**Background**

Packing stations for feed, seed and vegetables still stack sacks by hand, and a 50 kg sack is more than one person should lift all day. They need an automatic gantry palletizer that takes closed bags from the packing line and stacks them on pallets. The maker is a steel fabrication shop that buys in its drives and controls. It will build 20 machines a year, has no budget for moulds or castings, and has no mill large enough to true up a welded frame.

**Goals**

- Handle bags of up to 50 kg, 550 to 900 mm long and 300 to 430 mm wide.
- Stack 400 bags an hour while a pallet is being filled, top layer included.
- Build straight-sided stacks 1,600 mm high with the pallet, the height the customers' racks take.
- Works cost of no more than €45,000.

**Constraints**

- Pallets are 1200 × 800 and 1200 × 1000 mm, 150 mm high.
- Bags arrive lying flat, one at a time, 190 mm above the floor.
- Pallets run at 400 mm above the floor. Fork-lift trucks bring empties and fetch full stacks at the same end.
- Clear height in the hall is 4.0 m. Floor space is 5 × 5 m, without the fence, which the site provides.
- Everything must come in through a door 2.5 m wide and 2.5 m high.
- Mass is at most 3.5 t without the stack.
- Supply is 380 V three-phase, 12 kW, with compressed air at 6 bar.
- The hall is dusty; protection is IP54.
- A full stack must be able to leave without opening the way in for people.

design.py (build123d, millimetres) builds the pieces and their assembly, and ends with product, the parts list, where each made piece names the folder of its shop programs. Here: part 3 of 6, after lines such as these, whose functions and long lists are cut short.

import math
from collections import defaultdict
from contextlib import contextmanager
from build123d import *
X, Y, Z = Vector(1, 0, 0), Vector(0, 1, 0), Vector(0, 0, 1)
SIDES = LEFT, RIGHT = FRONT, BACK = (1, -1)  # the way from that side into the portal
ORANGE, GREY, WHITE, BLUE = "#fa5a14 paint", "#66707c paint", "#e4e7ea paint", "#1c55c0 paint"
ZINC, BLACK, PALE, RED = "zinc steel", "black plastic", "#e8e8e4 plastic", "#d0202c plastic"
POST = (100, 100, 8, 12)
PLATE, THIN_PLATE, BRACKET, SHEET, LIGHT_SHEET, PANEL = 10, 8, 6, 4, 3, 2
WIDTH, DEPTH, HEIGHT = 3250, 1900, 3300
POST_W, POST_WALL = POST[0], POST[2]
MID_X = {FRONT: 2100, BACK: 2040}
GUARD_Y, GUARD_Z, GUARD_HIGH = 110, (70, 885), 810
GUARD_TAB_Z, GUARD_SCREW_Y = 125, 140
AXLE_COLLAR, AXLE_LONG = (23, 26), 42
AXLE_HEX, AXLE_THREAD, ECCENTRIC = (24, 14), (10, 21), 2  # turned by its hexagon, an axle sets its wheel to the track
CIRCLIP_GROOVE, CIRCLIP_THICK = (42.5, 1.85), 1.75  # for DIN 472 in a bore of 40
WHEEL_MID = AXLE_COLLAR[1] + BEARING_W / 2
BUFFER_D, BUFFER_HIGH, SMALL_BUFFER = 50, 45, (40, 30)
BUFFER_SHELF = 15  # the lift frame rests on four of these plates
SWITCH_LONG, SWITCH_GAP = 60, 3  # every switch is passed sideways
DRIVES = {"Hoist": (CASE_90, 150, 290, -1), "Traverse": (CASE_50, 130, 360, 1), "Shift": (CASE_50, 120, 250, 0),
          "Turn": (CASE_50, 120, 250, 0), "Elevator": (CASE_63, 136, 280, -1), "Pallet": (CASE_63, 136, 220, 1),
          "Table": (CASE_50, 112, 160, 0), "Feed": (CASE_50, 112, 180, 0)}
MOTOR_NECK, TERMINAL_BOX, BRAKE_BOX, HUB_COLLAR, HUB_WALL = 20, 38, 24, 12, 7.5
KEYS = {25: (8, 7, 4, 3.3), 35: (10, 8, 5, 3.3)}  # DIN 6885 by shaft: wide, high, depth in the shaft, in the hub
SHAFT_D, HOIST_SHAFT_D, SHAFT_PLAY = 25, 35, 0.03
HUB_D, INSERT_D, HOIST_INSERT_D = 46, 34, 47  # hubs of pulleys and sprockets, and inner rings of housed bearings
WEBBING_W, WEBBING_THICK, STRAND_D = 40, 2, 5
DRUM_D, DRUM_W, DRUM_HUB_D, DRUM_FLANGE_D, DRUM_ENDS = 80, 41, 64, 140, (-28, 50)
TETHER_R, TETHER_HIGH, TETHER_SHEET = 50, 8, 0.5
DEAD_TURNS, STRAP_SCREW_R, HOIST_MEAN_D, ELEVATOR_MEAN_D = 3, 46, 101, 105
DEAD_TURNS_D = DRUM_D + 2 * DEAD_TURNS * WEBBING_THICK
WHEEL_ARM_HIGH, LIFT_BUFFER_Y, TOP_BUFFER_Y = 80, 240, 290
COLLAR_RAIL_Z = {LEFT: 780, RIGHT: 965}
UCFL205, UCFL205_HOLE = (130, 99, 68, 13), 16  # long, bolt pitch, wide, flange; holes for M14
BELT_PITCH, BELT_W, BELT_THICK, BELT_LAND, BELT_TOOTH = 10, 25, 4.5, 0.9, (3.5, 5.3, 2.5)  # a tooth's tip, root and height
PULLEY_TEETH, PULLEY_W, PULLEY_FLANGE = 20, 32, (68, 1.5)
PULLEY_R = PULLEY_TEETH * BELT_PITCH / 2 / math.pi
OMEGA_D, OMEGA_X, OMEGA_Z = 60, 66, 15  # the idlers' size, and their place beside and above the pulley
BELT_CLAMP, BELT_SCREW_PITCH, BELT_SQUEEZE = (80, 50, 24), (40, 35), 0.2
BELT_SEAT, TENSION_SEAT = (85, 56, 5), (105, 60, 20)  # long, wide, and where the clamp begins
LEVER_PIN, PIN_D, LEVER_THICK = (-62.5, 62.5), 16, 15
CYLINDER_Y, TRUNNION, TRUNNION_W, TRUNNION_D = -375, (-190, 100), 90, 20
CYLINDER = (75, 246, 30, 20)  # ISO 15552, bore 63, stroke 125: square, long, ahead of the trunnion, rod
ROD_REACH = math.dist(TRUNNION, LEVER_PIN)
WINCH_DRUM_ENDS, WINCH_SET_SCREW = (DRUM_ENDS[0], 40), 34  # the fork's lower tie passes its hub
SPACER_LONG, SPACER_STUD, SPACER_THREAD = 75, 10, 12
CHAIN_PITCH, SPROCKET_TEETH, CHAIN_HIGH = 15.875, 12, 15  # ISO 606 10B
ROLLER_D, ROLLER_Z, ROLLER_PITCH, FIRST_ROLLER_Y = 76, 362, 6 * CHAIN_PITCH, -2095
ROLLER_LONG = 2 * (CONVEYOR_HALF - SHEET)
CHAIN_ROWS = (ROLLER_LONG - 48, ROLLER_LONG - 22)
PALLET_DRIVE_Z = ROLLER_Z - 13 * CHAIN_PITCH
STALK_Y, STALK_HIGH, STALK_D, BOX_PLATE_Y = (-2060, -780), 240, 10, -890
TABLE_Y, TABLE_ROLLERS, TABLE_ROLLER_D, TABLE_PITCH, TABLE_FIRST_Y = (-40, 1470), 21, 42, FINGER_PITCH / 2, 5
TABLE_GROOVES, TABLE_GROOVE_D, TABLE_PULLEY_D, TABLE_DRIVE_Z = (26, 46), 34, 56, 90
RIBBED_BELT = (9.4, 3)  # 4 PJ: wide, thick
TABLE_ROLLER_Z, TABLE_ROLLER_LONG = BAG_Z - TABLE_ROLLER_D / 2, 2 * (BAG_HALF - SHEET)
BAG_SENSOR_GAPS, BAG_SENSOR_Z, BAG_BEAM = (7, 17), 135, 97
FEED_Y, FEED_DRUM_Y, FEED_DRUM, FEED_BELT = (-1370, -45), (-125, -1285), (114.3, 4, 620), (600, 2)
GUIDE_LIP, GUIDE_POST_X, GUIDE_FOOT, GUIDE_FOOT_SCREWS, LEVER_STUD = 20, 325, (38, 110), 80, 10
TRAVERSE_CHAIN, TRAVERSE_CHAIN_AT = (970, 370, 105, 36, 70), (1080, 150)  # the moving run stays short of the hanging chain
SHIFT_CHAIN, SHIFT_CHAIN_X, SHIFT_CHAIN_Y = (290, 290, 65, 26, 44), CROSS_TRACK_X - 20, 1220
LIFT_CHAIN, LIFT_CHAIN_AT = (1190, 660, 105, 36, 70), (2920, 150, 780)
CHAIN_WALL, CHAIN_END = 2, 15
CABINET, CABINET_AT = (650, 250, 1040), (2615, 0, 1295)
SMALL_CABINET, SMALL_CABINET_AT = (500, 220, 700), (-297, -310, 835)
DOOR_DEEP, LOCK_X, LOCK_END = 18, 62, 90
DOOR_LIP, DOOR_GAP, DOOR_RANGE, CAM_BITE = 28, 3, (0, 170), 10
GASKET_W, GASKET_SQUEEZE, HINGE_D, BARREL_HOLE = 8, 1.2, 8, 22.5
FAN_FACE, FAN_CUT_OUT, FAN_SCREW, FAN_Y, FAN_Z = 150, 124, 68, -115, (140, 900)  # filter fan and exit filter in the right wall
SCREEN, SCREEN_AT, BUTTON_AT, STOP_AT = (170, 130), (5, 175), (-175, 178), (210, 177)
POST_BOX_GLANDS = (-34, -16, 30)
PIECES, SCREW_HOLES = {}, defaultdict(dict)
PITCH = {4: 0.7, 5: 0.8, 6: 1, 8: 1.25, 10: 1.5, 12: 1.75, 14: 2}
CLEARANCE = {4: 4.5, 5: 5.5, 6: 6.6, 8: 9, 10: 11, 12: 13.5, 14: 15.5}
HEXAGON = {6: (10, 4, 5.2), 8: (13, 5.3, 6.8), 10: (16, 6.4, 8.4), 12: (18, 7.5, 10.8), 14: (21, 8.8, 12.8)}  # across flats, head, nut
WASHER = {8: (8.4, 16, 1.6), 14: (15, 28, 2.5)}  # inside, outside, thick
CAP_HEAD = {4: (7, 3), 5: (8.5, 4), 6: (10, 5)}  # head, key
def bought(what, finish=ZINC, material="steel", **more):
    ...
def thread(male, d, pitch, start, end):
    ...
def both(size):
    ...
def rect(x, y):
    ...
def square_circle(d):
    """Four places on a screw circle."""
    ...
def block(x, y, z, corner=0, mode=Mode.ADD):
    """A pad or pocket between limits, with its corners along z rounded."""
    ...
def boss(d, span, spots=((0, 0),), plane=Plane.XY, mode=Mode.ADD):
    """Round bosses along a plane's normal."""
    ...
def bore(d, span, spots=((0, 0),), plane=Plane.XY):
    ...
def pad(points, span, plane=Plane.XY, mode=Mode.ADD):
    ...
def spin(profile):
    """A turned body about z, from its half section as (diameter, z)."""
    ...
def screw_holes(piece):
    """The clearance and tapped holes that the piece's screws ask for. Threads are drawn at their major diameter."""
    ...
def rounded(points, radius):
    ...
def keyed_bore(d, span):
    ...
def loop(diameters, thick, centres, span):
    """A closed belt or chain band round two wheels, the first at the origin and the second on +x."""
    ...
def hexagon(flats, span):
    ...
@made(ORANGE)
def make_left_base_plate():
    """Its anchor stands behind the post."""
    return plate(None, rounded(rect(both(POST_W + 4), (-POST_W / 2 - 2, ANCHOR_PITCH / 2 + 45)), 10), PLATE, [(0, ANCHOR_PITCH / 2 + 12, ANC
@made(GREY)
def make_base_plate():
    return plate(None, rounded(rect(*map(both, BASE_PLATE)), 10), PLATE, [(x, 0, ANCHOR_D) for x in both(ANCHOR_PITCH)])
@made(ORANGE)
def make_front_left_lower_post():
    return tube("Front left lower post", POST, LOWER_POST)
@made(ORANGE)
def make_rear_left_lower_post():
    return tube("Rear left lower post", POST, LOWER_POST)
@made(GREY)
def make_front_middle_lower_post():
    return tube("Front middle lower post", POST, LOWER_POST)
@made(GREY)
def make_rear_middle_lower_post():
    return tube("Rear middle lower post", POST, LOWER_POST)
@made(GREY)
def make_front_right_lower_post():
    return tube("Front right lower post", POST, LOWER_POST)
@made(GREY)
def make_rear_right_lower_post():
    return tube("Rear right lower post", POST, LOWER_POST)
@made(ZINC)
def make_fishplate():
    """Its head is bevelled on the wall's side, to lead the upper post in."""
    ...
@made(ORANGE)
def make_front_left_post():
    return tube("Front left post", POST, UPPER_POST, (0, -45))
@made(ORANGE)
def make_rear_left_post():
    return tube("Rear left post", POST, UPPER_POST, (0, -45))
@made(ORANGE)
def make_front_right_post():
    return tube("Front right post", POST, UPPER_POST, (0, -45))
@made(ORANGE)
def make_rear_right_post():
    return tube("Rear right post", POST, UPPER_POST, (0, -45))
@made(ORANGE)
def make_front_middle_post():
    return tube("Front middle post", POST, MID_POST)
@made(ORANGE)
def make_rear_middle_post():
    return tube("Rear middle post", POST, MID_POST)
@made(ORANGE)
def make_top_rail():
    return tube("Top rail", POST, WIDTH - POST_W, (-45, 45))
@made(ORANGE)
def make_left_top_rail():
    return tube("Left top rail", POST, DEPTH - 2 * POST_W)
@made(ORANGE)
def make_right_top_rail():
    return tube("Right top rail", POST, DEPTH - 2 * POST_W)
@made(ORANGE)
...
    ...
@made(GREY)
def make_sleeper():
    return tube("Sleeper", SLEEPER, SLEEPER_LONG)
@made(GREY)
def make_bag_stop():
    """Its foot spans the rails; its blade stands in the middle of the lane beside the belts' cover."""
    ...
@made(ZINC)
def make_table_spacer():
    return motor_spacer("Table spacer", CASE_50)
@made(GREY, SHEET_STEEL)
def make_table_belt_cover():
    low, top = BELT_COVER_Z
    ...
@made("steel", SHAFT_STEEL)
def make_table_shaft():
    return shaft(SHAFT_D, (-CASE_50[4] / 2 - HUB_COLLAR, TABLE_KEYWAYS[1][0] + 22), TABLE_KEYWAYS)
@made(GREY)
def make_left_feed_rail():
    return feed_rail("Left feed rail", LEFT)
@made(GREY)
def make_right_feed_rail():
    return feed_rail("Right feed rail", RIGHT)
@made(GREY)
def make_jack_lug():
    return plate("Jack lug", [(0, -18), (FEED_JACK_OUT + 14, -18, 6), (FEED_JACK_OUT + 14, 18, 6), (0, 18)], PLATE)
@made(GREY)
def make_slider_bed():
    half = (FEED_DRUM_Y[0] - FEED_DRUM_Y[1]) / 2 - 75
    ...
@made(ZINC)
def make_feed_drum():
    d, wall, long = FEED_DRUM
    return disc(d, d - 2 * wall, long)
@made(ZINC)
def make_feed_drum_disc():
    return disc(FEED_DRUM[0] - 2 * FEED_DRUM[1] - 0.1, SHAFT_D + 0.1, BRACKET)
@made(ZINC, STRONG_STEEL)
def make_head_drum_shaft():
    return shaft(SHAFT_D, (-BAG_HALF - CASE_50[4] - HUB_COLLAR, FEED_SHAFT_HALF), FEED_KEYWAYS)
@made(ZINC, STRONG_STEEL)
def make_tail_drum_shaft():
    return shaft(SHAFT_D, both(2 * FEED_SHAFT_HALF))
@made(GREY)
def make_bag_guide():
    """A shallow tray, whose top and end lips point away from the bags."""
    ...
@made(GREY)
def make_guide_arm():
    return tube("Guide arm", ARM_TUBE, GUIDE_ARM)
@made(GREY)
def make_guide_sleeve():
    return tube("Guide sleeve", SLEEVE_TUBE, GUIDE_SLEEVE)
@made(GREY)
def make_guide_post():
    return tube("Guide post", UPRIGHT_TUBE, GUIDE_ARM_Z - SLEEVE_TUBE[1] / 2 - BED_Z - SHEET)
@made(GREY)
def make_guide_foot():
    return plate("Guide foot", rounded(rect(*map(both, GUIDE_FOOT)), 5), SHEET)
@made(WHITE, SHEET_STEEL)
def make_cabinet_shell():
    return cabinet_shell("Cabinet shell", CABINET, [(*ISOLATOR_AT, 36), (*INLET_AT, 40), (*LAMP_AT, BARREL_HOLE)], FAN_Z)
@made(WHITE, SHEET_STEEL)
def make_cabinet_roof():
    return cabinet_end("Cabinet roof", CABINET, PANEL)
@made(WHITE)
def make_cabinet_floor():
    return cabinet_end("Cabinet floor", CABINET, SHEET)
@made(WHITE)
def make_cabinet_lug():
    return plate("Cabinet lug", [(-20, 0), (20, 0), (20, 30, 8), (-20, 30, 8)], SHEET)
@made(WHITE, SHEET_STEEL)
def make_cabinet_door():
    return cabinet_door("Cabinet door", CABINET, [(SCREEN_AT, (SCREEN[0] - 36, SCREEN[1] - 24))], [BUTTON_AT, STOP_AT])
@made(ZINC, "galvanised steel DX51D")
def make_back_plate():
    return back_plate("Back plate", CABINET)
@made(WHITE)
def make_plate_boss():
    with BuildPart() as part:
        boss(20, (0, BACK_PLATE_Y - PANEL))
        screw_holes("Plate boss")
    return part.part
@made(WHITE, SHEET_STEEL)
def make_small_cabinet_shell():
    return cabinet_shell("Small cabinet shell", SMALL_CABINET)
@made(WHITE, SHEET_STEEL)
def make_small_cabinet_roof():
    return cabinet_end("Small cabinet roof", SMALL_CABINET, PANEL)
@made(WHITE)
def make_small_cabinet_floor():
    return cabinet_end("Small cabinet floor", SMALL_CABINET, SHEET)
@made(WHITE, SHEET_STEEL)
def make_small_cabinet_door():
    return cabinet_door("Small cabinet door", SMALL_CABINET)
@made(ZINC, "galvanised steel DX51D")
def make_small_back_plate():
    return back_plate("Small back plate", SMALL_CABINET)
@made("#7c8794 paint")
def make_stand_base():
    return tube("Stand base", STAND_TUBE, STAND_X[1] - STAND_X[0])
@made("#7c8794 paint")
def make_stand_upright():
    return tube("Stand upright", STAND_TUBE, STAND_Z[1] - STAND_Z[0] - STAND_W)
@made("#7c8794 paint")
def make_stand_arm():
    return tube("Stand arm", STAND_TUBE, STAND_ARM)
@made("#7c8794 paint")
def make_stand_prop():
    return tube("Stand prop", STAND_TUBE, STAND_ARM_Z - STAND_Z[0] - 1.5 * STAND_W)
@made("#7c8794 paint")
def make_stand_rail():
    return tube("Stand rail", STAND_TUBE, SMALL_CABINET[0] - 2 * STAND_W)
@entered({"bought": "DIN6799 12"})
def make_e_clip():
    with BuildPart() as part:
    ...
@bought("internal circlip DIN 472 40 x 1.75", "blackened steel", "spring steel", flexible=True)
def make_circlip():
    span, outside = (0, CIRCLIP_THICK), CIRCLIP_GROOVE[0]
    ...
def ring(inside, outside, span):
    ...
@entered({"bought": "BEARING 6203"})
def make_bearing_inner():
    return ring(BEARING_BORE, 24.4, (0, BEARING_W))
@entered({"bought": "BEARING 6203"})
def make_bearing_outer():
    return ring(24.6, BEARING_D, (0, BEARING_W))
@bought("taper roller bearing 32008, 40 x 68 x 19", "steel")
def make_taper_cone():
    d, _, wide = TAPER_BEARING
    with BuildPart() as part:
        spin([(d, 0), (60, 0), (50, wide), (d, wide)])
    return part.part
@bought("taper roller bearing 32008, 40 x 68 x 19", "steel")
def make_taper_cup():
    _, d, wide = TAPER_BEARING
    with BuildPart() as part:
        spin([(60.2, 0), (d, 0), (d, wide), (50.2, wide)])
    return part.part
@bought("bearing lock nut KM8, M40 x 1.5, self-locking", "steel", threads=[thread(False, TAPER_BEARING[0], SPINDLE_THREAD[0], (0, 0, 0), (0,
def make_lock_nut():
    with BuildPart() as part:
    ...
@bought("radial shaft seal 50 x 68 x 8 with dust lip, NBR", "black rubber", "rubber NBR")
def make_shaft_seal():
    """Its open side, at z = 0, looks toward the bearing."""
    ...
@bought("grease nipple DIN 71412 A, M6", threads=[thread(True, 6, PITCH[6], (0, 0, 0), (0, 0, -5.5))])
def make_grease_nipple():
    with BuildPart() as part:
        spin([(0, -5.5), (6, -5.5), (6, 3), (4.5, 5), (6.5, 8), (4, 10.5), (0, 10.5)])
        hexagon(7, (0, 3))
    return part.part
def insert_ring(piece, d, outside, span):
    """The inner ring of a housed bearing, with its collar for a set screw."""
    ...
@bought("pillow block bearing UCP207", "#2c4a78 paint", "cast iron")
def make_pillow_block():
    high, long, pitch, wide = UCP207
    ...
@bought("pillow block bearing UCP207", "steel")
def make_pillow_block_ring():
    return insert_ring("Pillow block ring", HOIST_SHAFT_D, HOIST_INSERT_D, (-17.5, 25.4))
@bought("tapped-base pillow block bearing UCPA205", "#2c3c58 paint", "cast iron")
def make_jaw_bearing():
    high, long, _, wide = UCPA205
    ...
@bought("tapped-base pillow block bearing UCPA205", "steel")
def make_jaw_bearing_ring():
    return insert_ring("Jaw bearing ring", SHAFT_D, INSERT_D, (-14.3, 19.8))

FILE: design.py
@bought("flange bearing UCFL205", "#2c4a78 paint", "cast iron")
def make_flange_bearing():
    long, pitch, wide, flange = UCFL205
    with BuildPart() as part:
        pad([(-long / 2, -11, 9), (0, -wide / 2), (long / 2, -11, 9), (long / 2, 11, 9), (0, wide / 2), (-long / 2, 11, 9)], (0, flange))
        boss(wide - 2, (0, 26))
        bore(INSERT_D + 0.2, (0, 26))
        bore(UCFL205_HOLE, (0, flange), [(x, 0) for x in both(pitch)])
    return part.part


@bought("flange bearing UCFL205", "steel")
def make_flange_bearing_ring():
    return insert_ring("Flange bearing ring", SHAFT_D, INSERT_D, (1.7, 35.8))


def rubber_buffer(d, high, stud):
    with BuildPart() as part:
        spin([(0, -PLATE), (stud, -PLATE), (stud, 0), (d, 0), (d, high - 3), (d - 6, high), (0, high)])
    return part.part


@bought("rubber buffer 50 x 45 with M10 stud", "black rubber", "rubber NR", threads=[thread(True, 10, PITCH[10], (0, 0, 0), (0, 0, -PLATE))])
def make_buffer():
    return rubber_buffer(BUFFER_D, BUFFER_HIGH, 10)


@bought("rubber buffer 40 x 30 with M8 stud", "black rubber", "rubber NR", threads=[thread(True, 8, PITCH[8], (0, 0, 0), (0, 0, -PLATE))])
def make_small_buffer():
    return rubber_buffer(*SMALL_BUFFER, 8)


@bought("hexagon spacer M6 x 75, male and female", ZINC, "steel",
        threads=[thread(True, 6, PITCH[6], (0, 0, 0), (0, 0, -SPACER_STUD)),
                 thread(False, 6, PITCH[6], (0, 0, SPACER_LONG), (0, 0, SPACER_LONG - SPACER_THREAD))])
def make_hexagon_spacer():
    with BuildPart() as part:
        hexagon(HEXAGON[6][0], (0, SPACER_LONG))
        boss(6, (-SPACER_STUD, 0))
        bore(6, (SPACER_LONG - SPACER_THREAD, SPACER_LONG))
    return part.part


@bought("levelling foot 75 with M12 stud", "#3a3a3a plastic", grams=420, threads=[thread(True, 12, PITCH[12], (0, 0, 30), (0, 0, 120))])
def make_levelling_foot():
    with BuildPart() as part:
        spin([(0, 0), (76, 0), (76, 12), (24, 22), (18, 30), (12, 30), (12, 120), (0, 120)])
    return part.part


@bought("clamping lever with M8 x 10 stud", threads=[thread(True, 8, PITCH[8], (0, 0, 0), (0, 0, -LEVER_STUD))])
def make_clamp_lever():
    with BuildPart() as part:
        spin([(0, -LEVER_STUD), (8, -LEVER_STUD), (8, 0), (12, 0), (13, 12), (0, 12)])
        pad([(0, 3), (38, 20, 2), (36, 27, 2), (0, 11)], both(7), Plane.YZ)
    return part.part


# ---------------------------------------------------------------- Bought: drives


def make_motor(drive):
    """A worm gearbox with its output along z, the worm toward +x and the motor toward +y."""
    (worm, long, below, above, wide, shaft_d, circle, _), d, motor, side = DRIVES[drive]
    start, axis = long / 2 + MOTOR_NECK, Plane((worm, 0, 0), x_dir=X, z_dir=Y)
    with BuildPart() as part:
        block((-below, above), both(long), both(wide - 8), 8)
        for z in (-wide / 4, 0, wide / 4):
            for x in (-below, above):
                block((x - 4, x + 4), both(long - 44), (z - 4, z + 4), mode=Mode.SUBTRACT)
        boss(circle + 20, both(wide))
        bore(shaft_d + 2 * HUB_WALL + 0.2, both(wide))
        boss(0.55 * d, (long / 2, start), plane=axis)
        boss(d + 4, (start - 10, start), plane=axis)
        boss(d - 20, (start, start + motor), plane=axis)
        with BuildSketch(axis.offset(start + 12)):
            with PolarLocations(d / 2 - 8, 20, 9):
                Rectangle(13, 4)
        extrude(amount=0.45 * motor - 12)
        with BuildSketch(axis.offset(start + 0.45 * motor)):
            Circle(d / 2)
        extrude(amount=0.55 * motor)
        fillet(part.edges().group_by(Axis.Y)[-1], 10)
        lid = Plane((worm, 0, 0), x_dir=Y, z_dir=Z * side if side else X)
        pad(rounded(rect((start + 8, start + 0.45 * motor - 4), both(84)), 8), (d / 2 - 28, d / 2 + TERMINAL_BOX), lid)
        if motor > 240:  # the box of the brake and the encoder
            pad(rounded(rect((start + motor - 85, start + motor - 25), both(56)), 10), (d / 2 - 16, d / 2 + BRAKE_BOX), lid)
        screw_holes(f"{drive} motor")
    return part.part


def make_motor_hub(drive):
    """The hollow output shaft, with a collar for its set screw at -z."""
    *_, wide, shaft_d, _, _ = DRIVES[drive][0]
    span = -wide / 2 - HUB_COLLAR, wide / 2
    with BuildPart() as part:
        boss(shaft_d + 2 * HUB_WALL, span)
        keyed_bore(shaft_d, span)
        screw_holes(f"{drive} motor hub")
    return part.part


MOTORS = {"Hoist": "worm gear motor size 90, 50:1, 380 V 1.5 kW 1400 rpm, with 24 V spring brake",
          "Traverse": "worm gear motor size 50, 7.5:1, 380 V 0.75 kW 2800 rpm, with 24 V spring brake and encoder",
          "Shift": "worm gear motor size 50, 15:1, 380 V 0.37 kW 2800 rpm, with 24 V spring brake and encoder",
          "Turn": "worm gear motor size 50, 50:1, 380 V 0.37 kW 1400 rpm, with 24 V spring brake and absolute encoder",
          "Elevator": "worm gear motor size 63, 20:1, 380 V 1.1 kW 2800 rpm, with 24 V spring brake and encoder",
          "Pallet": "worm gear motor size 63, 30:1, 380 V 0.75 kW 1400 rpm",
          "Table": "worm gear motor size 50, 10:1, 380 V 0.18 kW 1400 rpm",
          "Feed": "worm gear motor size 50, 20:1, 380 V 0.25 kW 1400 rpm"}

for drive, grams in {"Hoist": 34000, "Traverse": 17000, "Shift": 12000, "Turn": 12500, "Elevator": 20000, "Pallet": 16500, "Table": 8000, "Feed": 8500}.items():
    PIECES[f"{drive} motor"] = {"bought": MOTORS[drive], "finish": BLUE, "material": "aluminium", "grams": grams}
    PIECES[f"{drive} motor hub"] = {"bought": MOTORS[drive], "finish": "steel", "material": "steel"}


@bought("hollow-shaft encoder, bore 35, 1024 pulses, 24 V", BLACK, "aluminium", grams=380)
def make_encoder():
    with BuildPart() as part:
        boss(84, (0, 30))
        bore(HOIST_INSERT_D + 0.2, (0, 30))
        screw_holes("Encoder")
    return part.part


@bought("hollow-shaft encoder, bore 35, 1024 pulses, 24 V", "steel")
def make_encoder_rotor():
    return insert_ring("Encoder rotor", HOIST_SHAFT_D, HOIST_INSERT_D, (1, 43))


@bought("spring-steel stator tether for a hollow-shaft encoder, with two feet", "stainless steel")
def make_encoder_tether():
    """Keeps the encoder from turning, and lets it follow the shaft."""
    feet = [(0, y) for y in both(2 * TETHER_R)]
    with BuildPart() as part:
        boss(80, (-TETHER_SHEET, 0))
        block(both(14), both(2 * TETHER_R), (-TETHER_SHEET, 0))
        boss(14, (-TETHER_HIGH, 0), feet)
        bore(56, (-TETHER_SHEET, 0))
        screw_holes("Encoder tether")
    return part.part


@bought("timing pulley T10, 20 teeth, two flanges, bore 25", "aluminium", "aluminium")
def make_timing_pulley():
    tip = PULLEY_R - BELT_LAND - 0.15
    with BuildPart() as part:
        boss(2 * tip, both(PULLEY_W))
        with BuildSketch():
            with PolarLocations(tip, PULLEY_TEETH, 90):
                Polygon((-2.7, -2), (1, -3.4), (1, 3.4), (-2.7, 2), align=None)
        extrude(amount=PULLEY_W / 2, both=True, mode=Mode.SUBTRACT)
        for side in SIDES:
            boss(PULLEY_FLANGE[0], (side * (PULLEY_W / 2 - PULLEY_FLANGE[1]), side * PULLEY_W / 2))
        boss(HUB_D, (PULLEY_W / 2, PULLEY_W / 2 + 12))
        keyed_bore(SHAFT_D, (-PULLEY_W / 2, PULLEY_W / 2 + 12))
        screw_holes("Timing pulley")
    return part.part


def toothed_strip(wide, mode=Mode.ADD):
    """The length of belt that lies in a clamp, teeth down, with its back at z = 0."""
    (tip, root, high), long = BELT_TOOTH, BELT_CLAMP[0]
    land = high + BELT_SQUEEZE - BELT_THICK
    teeth = [((k + 0.5) * BELT_PITCH + x, z) for k in range(long // BELT_PITCH)
             for x, z in ((-root / 2, land), (-tip / 2, land - high), (tip / 2, land - high), (root / 2, land))]
    pad([(0, 0), (0, land), *teeth, (long, land), (long, 0)], both(wide), Plane.XZ, mode)


@bought("end of the toothed belt 25 T10, eight teeth, drawn as its clamp squeezes it", "#f2f2ee plastic", "TPU")
def make_belt_end():
    with BuildPart() as part:
        toothed_strip(BELT_W)
    return part.part


@bought("toothed tensioning clamp for belt 25 T10, eight teeth, tapped M8", "aluminium", "aluminium")
def make_belt_clamp():
    """The belt enters at its far end; the jack screw's thread is in its near end."""
    long, wide, high = BELT_CLAMP
    with BuildPart() as part:
        block((0, long), both(wide), (-high, 0), 3)
        toothed_strip(BELT_W + 0.4, Mode.SUBTRACT)
        screw_holes("Belt clamp")
    return part.part


GREEN = "#6fd890 fabric"


@bought("lifting webbing 40 x 2, sewn eye and dead turns on the drum", GREEN, "fabric")
def make_webbing_coil():
    with BuildPart() as part:
        boss(DEAD_TURNS_D, both(WEBBING_W))
        boss(12, both(WEBBING_W), [(STRAP_SCREW_R, 0)])
        bore(DRUM_D, both(WEBBING_W))
        bore(CLEARANCE[6], both(WEBBING_W), [(STRAP_SCREW_R, 0)])
    return part.part


def energy_chain(fixed, moving, radius, high, wide):
    """Bent round the origin, with the fixed run below and the moving run above, both toward +x."""
    pitch = 3 * high // 2
    bent = round(math.pi * radius / pitch)
    ends = [(run - 2 * CHAIN_END, y) for run, y in ((fixed, -radius), (moving, radius))]
    joints = [Pos(x, y) for end, y in ends for x in range(pitch // 2, end - pitch, pitch)] + [Rot(0, 0, 180 * (k + 0.5) / bent) * Pos(0, radius)
                                                                                              for k in range(bent)]
    with BuildPart() as part:
        for wall, mode in ((0, Mode.ADD), (CHAIN_WALL, Mode.SUBTRACT)):
            with BuildSketch():
                with BuildLine():
                    for r in (radius + grow for grow in both(high - 2 * wall)):
                        Line((ends[0][0], -r), (0, -r))
                        ThreePointArc((0, -r), (-r, 0), (0, r))
                        Line((0, r), (ends[1][0], r))
                    for x, y in ends:
                        Line(*((x, y + grow) for grow in both(high - 2 * wall)))
                make_face()
                if mode == Mode.ADD:
                    with Locations(*joints), GridLocations(0, high, 1, 2):
                        Rectangle(pitch / 2, 4 * CHAIN_WALL, mode=Mode.SUBTRACT)
            extrude(amount=wide / 2 - wall, both=True, mode=mode)
        bore(high / 3 + 0.4, both(wide), [(x - high / 2, y) for x, y in ends])
    return part.part


def chain_bracket(piece, high, wide):
    """Its pins stand in the last link of a chain, which ends at the origin."""
    outer = wide + 2 * CHAIN_WALL + 0.4
    with BuildPart() as part:
        block((-0.8 * high, 2 * CHAIN_END), (-high / 2, high / 3), both(outer), 2)
        block((-high, 2 * CHAIN_END), (EAR_THICK - high / 2, high), both(wide + 0.4), mode=Mode.SUBTRACT)
        block((-high, 2), both(high), both(wide + 0.4), mode=Mode.SUBTRACT)
        for side in SIDES:
            boss(high / 3, (side * (wide / 2 - CHAIN_WALL), side * outer / 2), [(-high / 2, 0)])
        screw_holes(piece)
    return part.part


@bought("energy chain 36 x 70, radius 105", BLACK, "PA6")
def make_traverse_chain():
    return energy_chain(*TRAVERSE_CHAIN)


@bought("energy chain 26 x 44, radius 65", BLACK, "PA6")
def make_shift_chain():
    return energy_chain(*SHIFT_CHAIN)


@bought("energy chain 36 x 70, radius 105, hanging", BLACK, "PA6")
def make_lift_chain():
    return energy_chain(*LIFT_CHAIN)


@bought("end bracket with strain relief for energy chain 36 x 70", BLACK, "PA6")
def make_chain_bracket():
    return chain_bracket("Chain bracket", *TRAVERSE_CHAIN[3:])


@bought("end bracket with strain relief for energy chain 26 x 44", BLACK, "PA6")
def make_small_chain_bracket():
    return chain_bracket("Small chain bracket", *SHIFT_CHAIN[3:])


AIR_CYLINDER = "pneumatic cylinder ISO 15552, bore 63, stroke 125, with front trunnion, rod clevis and reed switches"


@bought(AIR_CYLINDER, "aluminium", "aluminium", grams=2900)
def make_cylinder_barrel():
    square, long, ahead, rod = CYLINDER
    with BuildPart() as part:
        block(both(square - 6), both(square - 6), (ahead - long, ahead), 14)
        block(both(square), both(square), (ahead - long, ahead - long + 30), 6)
        block(both(square), both(square), (-14, ahead), 6)
        block(both(TRUNNION_W), both(square + 2), both(24), 8)
        boss(TRUNNION_D, both(TRUNNION_W + 2 * BRACKET + 6), plane=Plane.YZ)
        bore(63, (ahead - long + 31, -13))
        bore(rod + 0.2, (-13, ahead))
    return part.part


@bought(AIR_CYLINDER, "steel")
def make_cylinder_rod():
    _, long, ahead, rod = CYLINDER
    with BuildPart() as part:
        boss(62.8, (ahead - long + 32, ahead - long + 62))
        boss(rod, (ahead - long + 62, ROD_REACH - 48))
        block(both(CLEVIS_W), both(CLEVIS_W), (ROD_REACH - 50, ROD_REACH + 18), 2)
        block(both(LEVER_THICK + 1), both(CLEVIS_W), (ROD_REACH - 32, ROD_REACH + 18), mode=Mode.SUBTRACT)
        bore(PIN_D, both(CLEVIS_W), [(0, ROD_REACH)], Plane.YZ)
    return part.part


# ---------------------------------------------------------------- Bought: conveyor parts

SPROCKET_R = CHAIN_PITCH / 2 / math.sin(math.pi / SPROCKET_TEETH)
PALLET_ROLLER = "conveyor roller 76 x 4, zinc-plated, with ball bearings, tapped axle 20 and double sprocket 10B, 12 teeth"
TABLE_ROLLER = "conveyor roller 42 x 2, painted, with ball bearings, tapped axle 12 and two grooves for ribbed belts PJ"


def sprocket_teeth(middle):
    with BuildSketch(Plane.XY.offset(middle)) as sketch:
        Circle(SPROCKET_R + 3.3)
        with PolarLocations(SPROCKET_R + 1, SPROCKET_TEETH):
            Circle(6.1, mode=Mode.SUBTRACT)
    extrude(sketch.sketch, 4, both=True)


def roller_axle(piece, d, long):
    with BuildPart() as part:
        spin([(0, 0), (d, 0), (d, 3), (d + 3, 3), (d + 3, 3.9), (d, 3.9), (d, long - 3.9), (d + 3, long - 3.9), (d + 3, long - 3),
              (d, long - 3), (d, long), (0, long)])
        screw_holes(piece)
    return part.part


@bought(PALLET_ROLLER, "#d4dadc paint")
def make_pallet_roller():
    end, hole, inside = CHAIN_ROWS[0] - 16, 20.2, ROLLER_D - 8
    with BuildPart() as part:
        spin([(hole, 4), (ROLLER_D - 6, 4), (ROLLER_D, 7), (ROLLER_D, end), (HUB_D, end), (HUB_D, ROLLER_LONG - 4), (hole, ROLLER_LONG - 4),
              (hole, end - 12), (inside, end - 12), (inside, 18), (hole, 18)])
        for row in CHAIN_ROWS:
            sprocket_teeth(row)
        bore(hole, (end, ROLLER_LONG))
    return part.part


@bought(PALLET_ROLLER)
def make_pallet_roller_axle():
    return roller_axle("Pallet roller axle", 20, ROLLER_LONG)


@bought("sprocket 10B, 12 teeth, bore 25", "blackened steel")
def make_sprocket():
    with BuildPart() as part:
        boss(HUB_D, (-12, 26))
        sprocket_teeth(0)
        keyed_bore(SHAFT_D, (-12, 26))
        screw_holes("Sprocket")
    return part.part


def roller_chain(centres):  # the side plates are two bands, joined by the rollers that are clear of the sprockets
    free = round(centres / CHAIN_PITCH) - 4
    with BuildPart() as part:
        for span in ((-7, -5), (5, 7)):
            loop((HUB_D, HUB_D), CHAIN_HIGH, centres, span)
        boss(10.2, both(10), [(centres / 2 + (k - (free - 1) / 2) * CHAIN_PITCH, side * SPROCKET_R) for k in range(free) for side in SIDES])
    return part.part


@bought("roller chain 10B, 24 links", "blackened steel")
def make_roller_chain():
    return roller_chain(ROLLER_PITCH)


@bought("roller chain 10B, 38 links", "blackened steel")
def make_drive_chain():
    return roller_chain(ROLLER_Z - PALLET_DRIVE_Z)


def belt_groove(d, root, middle):
    return [(d, middle - 6.5), (root, middle - 5), (root, middle + 5), (d, middle + 6.5)]


@bought(TABLE_ROLLER, "#78828c paint")
def make_table_roller():
    d, hole, end = TABLE_ROLLER_D, 12.2, TABLE_ROLLER_LONG - 4
    with BuildPart() as part:
        spin([(hole, 4), (d, 4), *(p for groove in TABLE_GROOVES for p in belt_groove(d, TABLE_GROOVE_D, groove)), (d, end), (hole, end), (hole, end - 12),
              (d - 4, end - 12), (d - 4, 58), (d - 12, 54), (d - 12, 16), (hole, 16)])
    return part.part


@bought(TABLE_ROLLER)
def make_table_roller_axle():
    return roller_axle("Table roller axle", 12, TABLE_ROLLER_LONG)


@bought("pulley 56 for two ribbed belts 4 PJ, bore 25", "aluminium", "aluminium")
def make_table_pulley():
    d, hub, end = TABLE_PULLEY_D + 8, TABLE_PULLEY_ROW + 8, TABLE_PULLEY_ROW + 22
    with BuildPart() as part:
        spin([(0, -10), (d, -10), *(p for z in (0, TABLE_PULLEY_ROW) for p in belt_groove(d, TABLE_PULLEY_D, z)), (d, hub),
              (HUB_D, hub), (HUB_D, end), (0, end)])
        keyed_bore(SHAFT_D, (-10, end))
        screw_holes("Table pulley")
    return part.part


def belt(diameters, thick, centres, wide):
    with BuildPart() as part:
        loop(diameters, thick, centres, both(wide))
    return part.part


@bought("elastic ribbed roller-to-roller belt 4 PJ", "black rubber", "rubber")
def make_table_belt():
    return belt((TABLE_GROOVE_D, TABLE_GROOVE_D), RIBBED_BELT[1], TABLE_PITCH, RIBBED_BELT[0])


@bought("elastic ribbed drive belt 4 PJ", "black rubber", "rubber")
def make_table_drive_belt():
    return belt((TABLE_PULLEY_D, TABLE_GROOVE_D), RIBBED_BELT[1], math.hypot(TABLE_PITCH / 2, TABLE_ROLLER_Z - TABLE_DRIVE_Z), RIBBED_BELT[0])


@bought("conveyor belt 600 x 2, laced", "#50565c rubber", "rubber")
def make_feed_belt():
    return belt((FEED_DRUM[0], FEED_DRUM[0]), FEED_BELT[1], FEED_DRUM_Y[0] - FEED_DRUM_Y[1], FEED_BELT[0])


# ---------------------------------------------------------------- Bought: electrics and pneumatics

EAR, EAR_THICK = 9, 3
# Units that two screws hold on a flat face: what is bought, (wide, high, deep), finish, grams
UNITS = {"Main breaker": ("circuit breaker 3-pole 380 V 32 A", (54, 90, 70), PALE, 380),
         "Breaker": ("circuit breaker 3-pole 380 V 6 A", (54, 90, 70), PALE, 360),
         "Breakers": ("four circuit breakers 3-pole 380 V 10 A, with busbar, on a rail", (216, 90, 70), PALE, 1600),
         "Contactor": ("safety contactor 3-pole 380 V 32 A, coil 24 V", (45, 80, 90), "#8c9094 plastic", 450),
         "Power supply": ("power supply 380 V to 24 V 10 A 240 W", (60, 125, 115), "aluminium", 950),
         "Safety relay": ("two-channel safety relay 24 V with muting, override and gate inputs and two separate outputs", (45, 100, 115), "#f0c818 plastic", 350),
         "Braking resistor": ("braking resistor 100 ohm 400 W with thermal cut-out", (60, 165, 80), "aluminium", 950),
         "Inverter": ("frequency inverter 380 V 2.2 kW 5.5 A with safe torque off", (72, 175, 145), "#3c4046 plastic", 1500),
         "Small inverter": ("frequency inverter 380 V 0.75 kW 2.3 A with safe torque off", (68, 145, 130), "#3c4046 plastic", 1100),
         "Controller": ("programmable controller 24 V, 48 inputs and outputs, five encoder inputs", (260, 100, 85), "#565c64 plastic", 1100),
         "Brake relays": ("relay module 24 V, eight outputs 6 A", (120, 80, 70), "#3c8c50 plastic", 420),
         "Terminal strip": ("terminal strip 4 mm2, 70 poles, with earth bar", (55, 420, 48), "#9aa0a4 plastic", 1100),
         "Short terminal strip": ("terminal strip 4 mm2, 30 poles, with earth bar", (55, 190, 48), "#9aa0a4 plastic", 500),
         "Bus coupler": ("field-bus coupler 24 V, eight inputs and outputs", (50, 100, 75), "#565c64 plastic", 200),
         "Wire duct": ("slotted wire duct 30 x 50", (30, 490, 50), "#9aa0a4 plastic", 300),
         "Post duct": ("cable duct 40 x 40", (40, 310, 40), PALE, 200),
         "Junction box": ("junction box IP65 with terminals and field-bus inputs and outputs 24 V", (96, 96, 52), PALE, 240),
         "Post box": ("terminal box IP65 for the safety circuit 24 V, with three glands", (96, 96, 52), PALE, 240),
         "Terminal box": ("terminal box IP65 for switches 24 V", (60, 90, 40), PALE, 110),
         "Button box": ("push-button box IP65, one place", (70, 68, 52), PALE, 130),
         "Light barrier": ("light barrier 24 V in a steel hood", (46, 66, 36), "#8a929c paint", 160),
         "Stack sensor": ("through-beam light sensor 24 V in a steel hood", (56, 116, 36), GREY, 300),
         "Pallet edge sensor": ("through-beam light sensor 24 V, miniature", (24, 32, 14), "#e05a20 plastic", 25),
         "Air unit": ("air filter and regulator G1/2, 6 bar, with dump valve and pressure switch 24 V", (80, 170, 65), "#b4b8bc plastic", 950),
         "Jaw valve": ("solenoid valve 5/2 G1/4 24 V 3 W with pilot check valves", (44, 100, 42), "aluminium", 420)}
PIECES.update({name: {"bought": what, "finish": finish, "material": "plastic", "grams": grams} for name, (what, _, finish, grams) in UNITS.items()})


def make_unit(name):
    wide, high, deep = UNITS[name][1]
    with BuildPart() as part:
        block(both(wide), both(high), (0, deep - 5), 4)
        block(both(wide - 4), both(high - 4), (deep - 5, deep), 3)
        if "duct" in name:
            block(both(wide - 8), both(high), (EAR_THICK, deep if name == "Wire duct" else deep - 2), mode=Mode.SUBTRACT)
        if name == "Post box":
            boss(15, (high / 2, high / 2 + 18), [(x, deep / 2) for x in POST_BOX_GLANDS], Plane.XZ)
            bore(7, (high / 2, high / 2 + 18), [(x, deep / 2) for x in POST_BOX_GLANDS], Plane.XZ)
        block(both(16), both(high + 4 * EAR), (0, EAR_THICK), 4)
        screw_holes(name)
    return part.part


@bought("inductive proximity switch M12 x 1, non-flush, range 8 mm, 24 V", "nickel", "brass", grams=35,
        threads=[thread(True, 12, 1, (0, 0, 0), (0, 0, -SWITCH_LONG))])
def make_proximity_switch():
    with BuildPart() as part:
        boss(12, (-SWITCH_LONG, 0))
    return part.part


@bought("diffuse light sensor M12 x 1, 24 V", "nickel", "brass", grams=35, threads=[thread(True, 12, 1, (0, 0, 0), (0, 0, -SWITCH_LONG))])
def make_gap_sensor():
    return make_proximity_switch()


@bought("diffuse light sensor 24 V with rod clamp", BLACK, "plastic", grams=60)
def make_pallet_sensor():
    with BuildPart() as part:
        block((-11, 24), both(22), (-22, 26), 3)
        bore(STALK_D, (-22, 0))
        screw_holes("Pallet sensor")
    return part.part


@bought("through-beam light sensor 24 V with hood and bracket", GREY, "plastic", grams=170)
def make_bag_sensor():
    with BuildPart() as part:
        block(both(30), (-22, BAG_BEAM), (0, EAR_THICK), 3)
        block(both(44), (BAG_BEAM - 30, BAG_BEAM + 30), both(28), 4)
        screw_holes("Bag sensor")
    return part.part


BARREL = [thread(True, 22, 1.5, (0, 0, 0), (0, 0, -14))]


def button(profile):
    """A panel button with its contacts in a barrel M22 x 1.5."""
    with BuildPart() as part:
        spin([(0, -30), (19, -30), (19, -14), (22, -14), (22, 0), *profile])
    return part.part


@bought("emergency stop button 22 mm, two opening contacts 24 V", RED, "plastic", threads=BARREL)
def make_stop_button():
    return button([(29, 0), (29, 8), (22, 10), (22, 20), (40, 20), (40, 28), (28, 33), (0, 34)])


@bought("reset push button 22 mm, 24 V", BLACK, "plastic", threads=BARREL)
def make_reset_button():
    return button([(29, 0), (29, 8), (22, 8), (22, 10), (0, 10)])


@bought("mains indicator lamp 22 mm, LED 380 V", PALE, "plastic", threads=BARREL)
def make_mains_lamp():
    return button([(29, 0), (29, 6), (24, 11), (0, 13)])


@bought("start and stop double push button 22 mm, 24 V", "#1c8c4c plastic", "plastic", threads=BARREL)
def make_start_button():
    with BuildPart() as part:
        add(button([(0, 0)]))
        block(both(29), both(52), (0, 12), 10)
        block(both(30), both(4), (9, 12), mode=Mode.SUBTRACT)
    return part.part


@bought("ring nut M22 x 1.5", BLACK, "plastic", threads=[thread(False, 22, 1.5, (0, 0, 0), (0, 0, 8))])
def make_button_nut():
    return ring(22, 29, (0, 8))


@bought("touch panel 7 inch, 24 V", "#a4a4a8 plastic", "plastic", grams=620)
def make_touch_panel():
    wide, high = SCREEN
    with BuildPart() as part:
        block(both(wide), both(high), (0, 10), 4)
        block(both(wide - 38), both(high - 26), (-38, 0), 3)
        block(both(wide - 30), both(high - 40), (8.5, 10), mode=Mode.SUBTRACT)
        screw_holes("Touch panel")
    return part.part


@bought("main isolator switch 3-pole 380 V 40 A, lockable", RED, "plastic", grams=190)
def make_isolator():
    with BuildPart() as part:
        block(both(66), both(66), (0, 10), 5)
        boss(44, (10, 18))
        block(both(14), both(50), (18, 36), 5)
        boss(35, (-55, 0))
        screw_holes("Isolator")
    return part.part


PLUG_AT, PLUG_WAY = Vector(0, -25, 48), Vector(0, -math.cos(math.radians(12)), math.sin(math.radians(12)))


@bought("appliance inlet IEC 60309, 380 V 32 A, five pins", "#8c949c plastic", "plastic", grams=330)
def make_mains_inlet():
    with BuildPart() as part:
        block(both(72), both(100), (0, 12), 6)
        pad([(0, -20), (0, 46), (52, 46, 16), (76, -10), (16, -24)], both(64), Plane((0, 0, 0), x_dir=Z, z_dir=-X))
        boss(70, (-25, 12), plane=Plane(PLUG_AT, z_dir=PLUG_WAY))
        bore(56, (-12, 12), plane=Plane(PLUG_AT, z_dir=PLUG_WAY))
        screw_holes("Mains inlet")
    return part.part


@bought("mains connector IEC 60309, 380 V 32 A, five pins", RED, "plastic", grams=260)
def make_mains_plug():
    with BuildPart() as part:
        spin([(0, -12), (56, -12), (56, 12), (66, 12), (66, 26), (56, 30), (48, 95), (32, 100), (30, 122), (0, 122)])
    return part.part


@bought("cable gland M25 x 1.5", "#30343a plastic", "plastic", threads=[thread(True, 25, 1.5, (0, 0, 0), (0, 0, -10))])
def make_gland():
    with BuildPart() as part:
        hexagon(30, (0, 6))
        spin([(0, -10), (25, -10), (25, 8), (29, 8), (29, 24), (21, 30), (0, 30)])
        bore(16, (-10, 30))
    return part.part


@bought("self-adhesive cable clip", PALE, "plastic")
def make_cable_clip():
    with BuildPart() as part:
        block(both(24), both(20), (0, 1.5), 2)
        boss(17, both(6), [(0, 8.5)], Plane.XZ)
        bore(13, both(6), [(0, 8.5)], Plane.XZ)
    return part.part


QUARTER_TURN, HINGE = "quarter-turn cabinet lock, double bit, with O-ring", "cabinet hinge 180 degrees"
CAM_Z = -DOOR_DEEP - PANEL


@bought(QUARTER_TURN, "nickel", "zinc", threads=BARREL)
def make_door_lock():
    with BuildPart() as part:
        spin([(13, CAM_Z + 0.2), (19, CAM_Z + 0.2), (19, -14), (22, -14), (22, 0), (28, 0), (28, 3), (25, 5), (13, 5)])
    return part.part


@bought(QUARTER_TURN, "nickel", threads=[thread(False, 6, PITCH[6], (0, 0, CAM_Z), (0, 0, CAM_Z + 12))])
def make_lock_spindle():
    with BuildPart() as part:
        boss(12.8, (CAM_Z, 0))
        boss(5, (0, 4))
        block(both(9), both(2), (0, 4))
        bore(6, (CAM_Z, CAM_Z + 12))
    return part.part


@bought("cam for a quarter-turn lock, with captive screw M6", threads=[thread(True, 6, PITCH[6], (0, 0, CAM_Z), (0, 0, CAM_Z + 9))])
def make_lock_cam():
    with BuildPart() as part:
        block((-10, LOCK_X - DOOR_LIP + CAM_BITE), both(19), (CAM_Z - 4, CAM_Z), 5)
        chamfer(part.edges().group_by(Axis.Z)[-1], 2)  # the ramp that draws the door in
        hexagon(HEXAGON[6][0], (CAM_Z - 8, CAM_Z - 4))
        boss(6, (CAM_Z, CAM_Z + 9))
    return part.part


@bought(HINGE, "#b4b8bc paint", "zinc")
def make_hinge_leaf():
    with BuildPart() as part:
        block((HINGE_D, 34), both(50), (0, EAR_THICK), 2)
        for side in SIDES:
            block((0, HINGE_D), (side * 12, side * 23), (0, EAR_THICK))
            boss(HINGE_D, (side * 12, side * 23), [(0, HINGE_D / 2 + 0.5)], Plane.XZ)
        boss(4, both(24), [(0, HINGE_D / 2 + 0.5)], Plane.XZ)
        screw_holes("Hinge leaf")
    return part.part


@bought(HINGE, "#b4b8bc paint", "zinc")
def make_hinge_flap():
    with BuildPart() as part:
        block((-16, -5), both(50), (0, EAR_THICK), 2)
        block((-5, 0), both(23.8), (0, EAR_THICK))
        boss(HINGE_D, both(23.8), [(0, HINGE_D / 2 + 0.5)], Plane.XZ)
        bore(4.1, both(24), [(0, HINGE_D / 2 + 0.5)], Plane.XZ)
        screw_holes("Hinge flap")
    return part.part


def gasket(size):
    """A frame of foam strip on the door's rim."""
    wide, _, high = size
    with BuildPart() as part:
        block(both(wide), both(high), (0, DOOR_GAP + GASKET_SQUEEZE))
        block(both(wide - 2 * GASKET_W), both(high - 2 * GASKET_W), (0, DOOR_GAP + GASKET_SQUEEZE), mode=Mode.SUBTRACT)
    return part.part


@bought("door gasket, EPDM foam strip 8 x 4, self-adhesive", "#50565c rubber", "foam")
def make_door_gasket():
    return gasket(CABINET)


@bought("door gasket for the small cabinet, EPDM foam strip 8 x 4, self-adhesive", "#50565c rubber", "foam")
def make_small_door_gasket():
    return gasket(SMALL_CABINET)


def louvre(piece, deep):
    """A grille with its filter frame, which reaches so deep into the cabinet."""
    with BuildPart() as part:
        block(both(FAN_FACE), both(FAN_FACE), (0, 10), 5)
        block(both(FAN_CUT_OUT - 1), both(FAN_CUT_OUT - 1), (-deep, 0), 4)
        block(both(FAN_CUT_OUT - 7), both(FAN_CUT_OUT - 7), (-deep, 6), mode=Mode.SUBTRACT)
        with GridLocations(0, 10, 1, 11):
            Box(FAN_CUT_OUT - 10, 7, 20, mode=Mode.SUBTRACT)
        screw_holes(piece)
    return part.part


@bought("filter fan IP54, 24 V 12 W, 180 m3/h", PALE, "plastic", grams=520)
def make_filter_fan():
    return louvre("Filter fan", 55)


@bought("exit filter IP54", PALE, "plastic", grams=140)
def make_exit_filter():
    return louvre("Exit filter", 20)


# ---------------------------------------------------------------- Putting together: places, fastenings, joints and order

PLACES, WHERE, BODY = defaultdict(list), {}, {}
JOINS, JOINTS, COUPLES, STOPS, LOOPS, DRIVEN, SLINGS, ANCHORED = [], [], [], [], [], [], [], []
ORDER, BODY_NOW = [[]], ["frame"]


def along(at, way, up=None):
    """A place whose z is way and whose y is up."""
    up = up or (Y if abs(way.Z) > 0.99 else Z)
    return Location(Plane(Vector(at), x_dir=up.cross(way), z_dir=way))


def lay(at, x_way, y_way):
    return Location(Plane(Vector(at), x_dir=x_way, z_dir=x_way.cross(y_way)))


def across(side, x):
    """x, counted from the left or the right of the portal."""
    return x if side == LEFT else WIDTH - x


def inward(side, y):
    """y, counted from the front or the back of the portal."""
    return y if side == FRONT else DEPTH - y


def spot(copy, x=0, y=0, z=0):
    """Where a point of a piece lies in the product."""
    return (WHERE[copy] * Pos(x, y, z)).position


def facing(copy, way):
    return spot(copy, *way) - spot(copy)


def piece_of(copy):
    return copy.rpartition("-")[0]


def place(piece, where, body=None, **joined):
    PLACES[piece].append(where)
    copy = f"{piece}-{len(PLACES[piece])}"
    WHERE[copy], BODY[copy] = where, body or BODY_NOW[-1]
    JOINS.extend([copy, other, how] for how, others in joined.items() for other in others)
    return copy


def step(copies, come, far=120, then=None, *more):
    """One step of the order: the way out from its place, and further moves where that doesn't lead into the open."""
    moves = [[round(v, 4) for v in move] for move in ((come * far, then, *more) if then else (come,))]
    ORDER[-1].append({"put": list(copies), **({"path": moves} if then else {"from": moves[0], "travel": far})})


def put(piece, where, come, far=120, body=None, **joined):
    copy = place(piece, where, body, **joined)
    step([copy], come, far)
    return copy


def put_all(piece, wheres, come, far=120, then=None, **joined):
    copies = [place(piece, where, **joined) for where in wheres]
    step(copies, come, far, then)
    return copies


def thread_on(copies, how="wound"):
    ORDER[-1].append({"put": list(copies), "in_place": how})


@contextmanager
def on(body):
    BODY_NOW.append(body)
    yield
    BODY_NOW.pop()


@contextmanager
def group(name, come, far=120, then=None):
    """What is built aside first, and then put in as one."""
    ORDER.append([])
    yield
    steps = ORDER.pop()
    ORDER[-1].append({"group": name, "steps": steps})
    step([f"@{name}"], come, far, then)


def hole(copy, at, way, d, depth, pitch=0):
    """Asks for a hole in a piece; with a pitch it is tapped."""
    back = WHERE[copy].inverse()
    start = (back * Pos(at)).position
    key = tuple(round(v, 3) + 0.0 for v in start), tuple(round(v, 5) + 0.0 for v in (back * Pos(at + way)).position - start), d
    entry = PIECES[piece_of(copy)]
    if pitch and "bought" in entry and key not in SCREW_HOLES[piece_of(copy)]:
        entry.setdefault("threads", []).append(thread(False, d, pitch, key[0], Vector(key[0]) + Vector(key[1]) * depth))
    SCREW_HOLES[piece_of(copy)][key] = depth, pitch


def tap(copy, at, way, d, engaged, pitch=None):
    """A tapped hole: blind in a bought unit, through the wall of a made piece."""
    hole(copy, at, way, d, engaged + 2 if "bought" in PIECES[piece_of(copy)] else max(engaged + 2, 18), pitch or PITCH[d])


def standard(name, what):
    PIECES.setdefault(name, {"bought": what})
    return name


def screw_piece(d, long):
    name, what = ("Cap screw", "ISO4762") if d in CAP_HEAD else ("Bolt", "ISO4017")
    return standard(f"{name} M{d}x{long}", f"{what} M{d}x{long}")


def nuts(d, spots, way, far=20, then=None):
    return put_all(standard(f"Nut M{d}", f"ISO4032 M{d}"), [along(at, way) for at in spots], way, far, then)


def screws(d, long, spots, way, grip, through, into=None, ready=False, then=None, washer=False):
    """Screws that point along way and clamp grip; into is tapped for them unless it is ready, and without into they take nuts."""
    spots = [Vector(at) for at in spots]
    for at in spots:
        for copy in through:
            hole(copy, at, way, CLEARANCE[d], grip)
        if into and not ready:
            tap(into, at + way * grip, way, d, long - grip)
    with on(BODY[into or through[-1]]):
        if washer:
            put_all(standard(f"Washer M{d}", f"ISO7089 M{d}"), [along(at, -way) for at in spots], -way, 20)
        put_all(screw_piece(d, long), [along(at - way * (WASHER[d][2] if washer else 0), -way) for at in spots], -way, long + 2, then if into else None)
        if not into:
            nuts(d, [at + way * grip for at in spots], way, then=then)


def jack_screw(long, tip, way, lug, back):
    """An M8 screw that pushes with its tip, tapped into a lug whose far face lies so far back; a nut locks it there."""
    tap(lug, tip - way * back, way, 8, PLATE)
    with on(BODY[lug]), group(f"jack screw {len(PLACES['Nut M8']) + 1}", -way, back + 2):
        put(screw_piece(8, long), along(tip - way * long, -way), -way)
        nuts(8, [tip - way * back - way * HEXAGON[8][2]], way, long)


def set_screw(hub, z, shaft_d, hub_d, long=6, d=6, out=-Y):
    """A set screw in a hub whose axis is its z; its tip bears on the shaft."""
    way, centre = facing(hub, out), spot(hub, z=z)
    hole(hub, centre + way * hub_d / 2, -way, d, (hub_d - shaft_d) / 2 + 1, PITCH[d])
    put(standard(f"Set screw M{d}x{long}", f"ISO4026 M{d}x{long}"), along(centre + way * (shaft_d / 2 + long), way), way, long + 4, BODY[hub])


def keys(shaft_copy, d, keyways):
    wide, high, *_ = KEYS[d]
    for middle, long in keyways:
        name = f"Key {wide}x{high}x{long}"
        PIECES[name] = {"bought": f"parallel key DIN 6885 A {wide} x {high} x {long}", "finish": "steel", "material": "steel"}
        put(name, WHERE[shaft_copy] * Pos(0, 0, middle), facing(shaft_copy, Y), 15, BODY[shaft_copy])


def joint(name, kind, parent, moves, at, axis, limits=None, **more):
    JOINTS.append({"name": name, "type": kind, "on": parent, "moves": moves, "at": list(at), "axis": list(axis),
                   **({"range": list(limits)} if limits else {}), **more})


def axle(body, at, axis, parent=None):
    """A body that turns all round."""
    joint(body, "hinge", parent or BODY_NOW[-1], body, at, axis)


def bearing(where, come, shaft_copy, housing, rings=("Bearing inner", "Bearing outer")):
    step([place(ring, where, BODY[seat], press=[seat]) for ring, seat in zip(rings, (shaft_copy, housing))], come, 45)


def wheel(name, at, way, piece="Guide wheel", far=50, then=None, up=Z):
    """A wheel on its bearing and stub axle, whose foot stands at the point given; its screw is off centre toward up."""
    where = along(at, way, up)
    with group(name, *((way, far) if far > 0 else (-way, -far)), then):
        stub = put("Wheel axle", where, way)
        tyre = place(piece, where, name)
        bearing(where * Pos(0, 0, AXLE_COLLAR[1]), way, stub, tyre)
        put("E clip", where * Pos(0, 0, BEARING_END), facing(stub, Y), 30)
        step([tyre], way, 60)
        if piece == "Lift wheel":
            tyre = put("Lift tyre", where, way, 60, name, press=[tyre])
        if piece in ("Belt idler", "Mast pulley"):  # no track keeps these on their bearings
            put("Circlip", where * Pos(0, 0, AXLE_COLLAR[1] - CIRCLIP_THICK), -way, 30, name)
    axle(name, at, way)
    return stub, tyre


def screw_axle(stub, through, grip, then=None):
    way = facing(stub, Z)
    screws(10, 20 if grip < THIN_PLATE else 25, [spot(stub, y=ECCENTRIC) - way * grip], way, grip, through, stub, True, then)


def rolls(tyre, track, slide):
    COUPLES.append({"follows": BODY[tyre], "drive": slide, "between": [tyre, track], "friction": True})


def housed(piece, where, shaft_copy, come, far=120):
    """A housed bearing on a shaft: housing and inner ring."""
    pair = place(piece, where), place(f"{piece} ring", where, BODY[shaft_copy])
    step(pair, come, far)
    return pair


def flange_bearing(at, way, shaft_copy, wall, thick):
    """Tapped into a plate, or bolted through a sheet."""
    housing, inner = housed("Flange bearing", along(at, way), shaft_copy, way, 110)
    spots = [spot(housing, x, 0, UCFL205[3]) for x in both(UCFL205[1])]
    if thick == PLATE:
        screws(14, 25, spots, -way, UCFL205[3], [], wall)
    else:
        screws(14, 35, spots, -way, UCFL205[3] + thick, [wall])
    set_screw(inner, 31, SHAFT_D - SHAFT_PLAY, INSERT_D, out=Y)
    return housing


def gear_drive(drive, at, worm_way, motor_way, hub_place, turning, come, far=150):
    pair = place(f"{drive} motor", lay(at, worm_way, motor_way)), place(f"{drive} motor hub", hub_place, turning)
    step(pair, come, far)
    return pair


def lock_hub(pair, play=SHAFT_PLAY):
    *_, wide, shaft_d, _, _ = DRIVES[piece_of(pair[0]).split()[0]][0]
    set_screw(pair[1], -(wide + HUB_COLLAR) / 2, shaft_d - play, shaft_d + 2 * HUB_WALL, 8, out=X)


def screw_motor(case, way, through, grip):
    """Four screws through what carries a gear motor, into its face; they point along way."""
    *_, wide, _, circle, d = DRIVES[piece_of(case).split()[0]][0]
    screws(d, max(5 * ((grip + 14) // 5), 16), [spot(case, x, y) - way * (wide / 2 + grip) for x, y in square_circle(circle)], way, grip, through, case)


def drives(name, pair, rated, peak, speed, brake=True):
    DRIVEN.append({"joint": name, "by": list(pair), "rated": rated, "peak": peak, "speed": speed, "brake": brake})


def buffer(at, way, seat, piece="Buffer", thick=PLATE):
    tap(seat, Vector(at), -way, PIECES[piece]["threads"][0]["d"], thick)
    return put(piece, along(at, way), way, 20, BODY[seat])


def stop(name, at, moving, fixed):
    STOPS.append({"joint": name, "at": at, "between": [moving, fixed]})


def switch(tip, way, seat, piece="Proximity switch", face=THIN_PLATE / 2, side=1):
    """Set by its thread, and locked by a nut on the seat's face: that lies so far from the seat's origin, toward the tip (side 1) or the tail."""
    tip, out = Vector(tip), way * side
    hole(seat, tip, -way, 12, SWITCH_LONG + 5, 1)
    copy = put(piece, along(tip, way), -way, SWITCH_LONG + 2, BODY[seat])
    put(standard("Switch nut", "ISO4035 M12x1"), along(tip + out * ((spot(seat) - tip).dot(out) + face), out), out, SWITCH_LONG - THIN_PLATE, BODY[seat])
    return copy


def unit(name, at, way, seat, up=None, long=8):
    copy = put(name, along(at, way, up), way, 60, BODY[seat])
    screws(4, long, [spot(copy, 0, y, EAR_THICK) for y in both(UNITS[name][1][1] + 2 * EAR)], -way, EAR_THICK, [copy], seat)
    return copy


def chain_end(size, where, side, seat):
    """The bracket at the fixed (side -1) or the moving end of an energy chain."""
    *runs, radius, high, wide = size
    up = (where * Pos(Y)).position - where.position
    end = put("Small chain bracket" if size == SHIFT_CHAIN else "Chain bracket", where * Pos(runs[side > 0] - 2 * CHAIN_END, side * radius), up, 40, BODY[seat])
    screws(4, 8, [spot(end, CHAIN_END, EAR_THICK - high / 2, z) for z in both(wide - 26)], -up, EAR_THICK, [end], seat)
    return end


def hang_chain(piece, where, ends):
    """An energy chain folds between two links."""
    chain = place(piece, where, BODY[ends[0]], linked=ends)
    thread_on([chain], "threaded")
    SLINGS.append([chain, *(BODY[end] for end in ends)])
    return chain


def clamp_belt(seat, toward, then=None):
    """The end of a toothed belt, which runs off toward the pulley: its teeth lie in a clamp that four screws draw up against the seat."""
    fixed = piece_of(seat) == "Belt seat"
    middle = spot(seat, (BELT_SEAT if fixed else TENSION_SEAT)[2] + BELT_CLAMP[0] / 2) - Z * THIN_PLATE / 2
    where = lay(middle - toward * BELT_CLAMP[0] / 2, toward, Z.cross(toward))
    with on(BODY[seat]):
        with group(f"belt end {len(PLACES['Belt end']) + 1}", facing(seat, X), BELT_CLAMP[0] + 10, then):
            clamp = put("Belt clamp", where, Z)
            end = put("Belt end", where, Z, 20)
        spots = [spot(clamp, BELT_CLAMP[0] / 2 + x, y, THIN_PLATE) for x, y in rect(*map(both, BELT_SCREW_PITCH))]
        screws(8, 25, spots, -Z, THIN_PLATE, [seat] if fixed else [], clamp)
    return clamp, end


def omega_idlers(name, centre, run, way, wall, grip):
    """The two idlers beside a timing pulley whose middle is at centre; their axles point along way."""
    idlers = [wheel(f"{name} idler {k + 1}", centre + run * side * OMEGA_X + Z * OMEGA_Z - way * WHEEL_MID, way, "Belt idler", 45)
              for k, side in enumerate(SIDES)]
    for stub, _ in idlers:
        screw_axle(stub, [wall], grip)


def build_drum(piece, where, name, come, far, eye):
    shaft_d, set_z, set_d, anchor = (HOIST_SHAFT_D, 40, 8, 60) if piece == "Hoist drum" else (SHAFT_D, WINCH_SET_SCREW, 6, 55)
    with group(name, come, far):
        core = put(piece, where, Z)
        where = where * Rot(0, 0, eye)
        flanges = [put("Drum flange", where * Pos(0, 0, side * (DRUM_W + SHEET) / 2), facing(core, Z) * side, weld=[core]) for side in SIDES]
        thread_on([place("Webbing coil", where)])
        screws(6, anchor, [spot(flanges[1], STRAP_SCREW_R, 0, -SHEET / 2)], facing(core, Z), DRUM_W + 2 * SHEET, flanges[1:])
    set_screw(core, set_z, shaft_d - SHAFT_PLAY, DRUM_HUB_D, 16, set_d, X)


CORNERS = [(sx, sy) for sy in SIDES for sx in SIDES]
CORNER_NAME = {(LEFT, FRONT): "Front left", (RIGHT, FRONT): "Front right", (LEFT, BACK): "Rear left", (RIGHT, BACK): "Rear right"}
END_NAME = {FRONT: "Front", BACK: "Rear"}
SIDE_NAME = {LEFT: "Left", RIGHT: "Right"}

POSTS = {**{name: (across(sx, POST_W / 2), sy, -sx) for (sx, sy), name in CORNER_NAME.items()},
         **{f"{END_NAME[sy]} middle": (MID_X[sy] + POST_W / 2, sy, -1) for sy in SIDES}}  # x, end, and the side that is bolted
lower, upper, guard_tabs, low_shelves, top_shelves = {}, {}, {}, {}, {}


def stand_post(name, base):
    x, sy, _ = POSTS[name]
    foot = put(base, lay((x, inward(sy, POST_W / 2), PLATE / 2), X * sy, Y * sy), Z)
    ANCHORED.append(foot)
    lower[name] = put(f"{name} lower post", Pos(x, inward(sy, POST_W / 2), PLATE), Z, weld=[foot])


def weld_guard_tabs(sy, post, heights):
    for z in heights:
        guard_tabs[sy, z] = put("Guard tab", lay((BRACKET / 2 + POST[3], inward(sy, POST_W), z), Y * sy, Z), Y * sy, weld=[post])


lane_tabs = {}


def weld_lane_tabs(sx, post, heights):
    for z in heights:
        at = (POST_W if sx == LEFT else MID_X[FRONT], BRACKET / 2 + POST[3], z)
        lane_tabs[sx, z] = put("Guard tab", lay(at, X * sx, Z), X * sx, weld=[post])


def weld_low_shelf(sx, sy):
    z = COLLAR_RAIL_Z[sx] - WHEEL_ARM_HIGH / 2 - BUFFER_HIGH - BUFFER_SHELF / 2
    low_shelves[sx, sy] = put(f"{SIDE_NAME[sx]} buffer shelf", lay((across(sx, 42), inward(sy, POST_W), z), X * sx, Y * sy), Y * sy,
                              weld=[lower[CORNER_NAME[sx, sy]]])


# The two left legs of the portal
GUARD_TABS = [z + dz for z in GUARD_Z for dz in (GUARD_TAB_Z, GUARD_HIGH - GUARD_TAB_Z)]
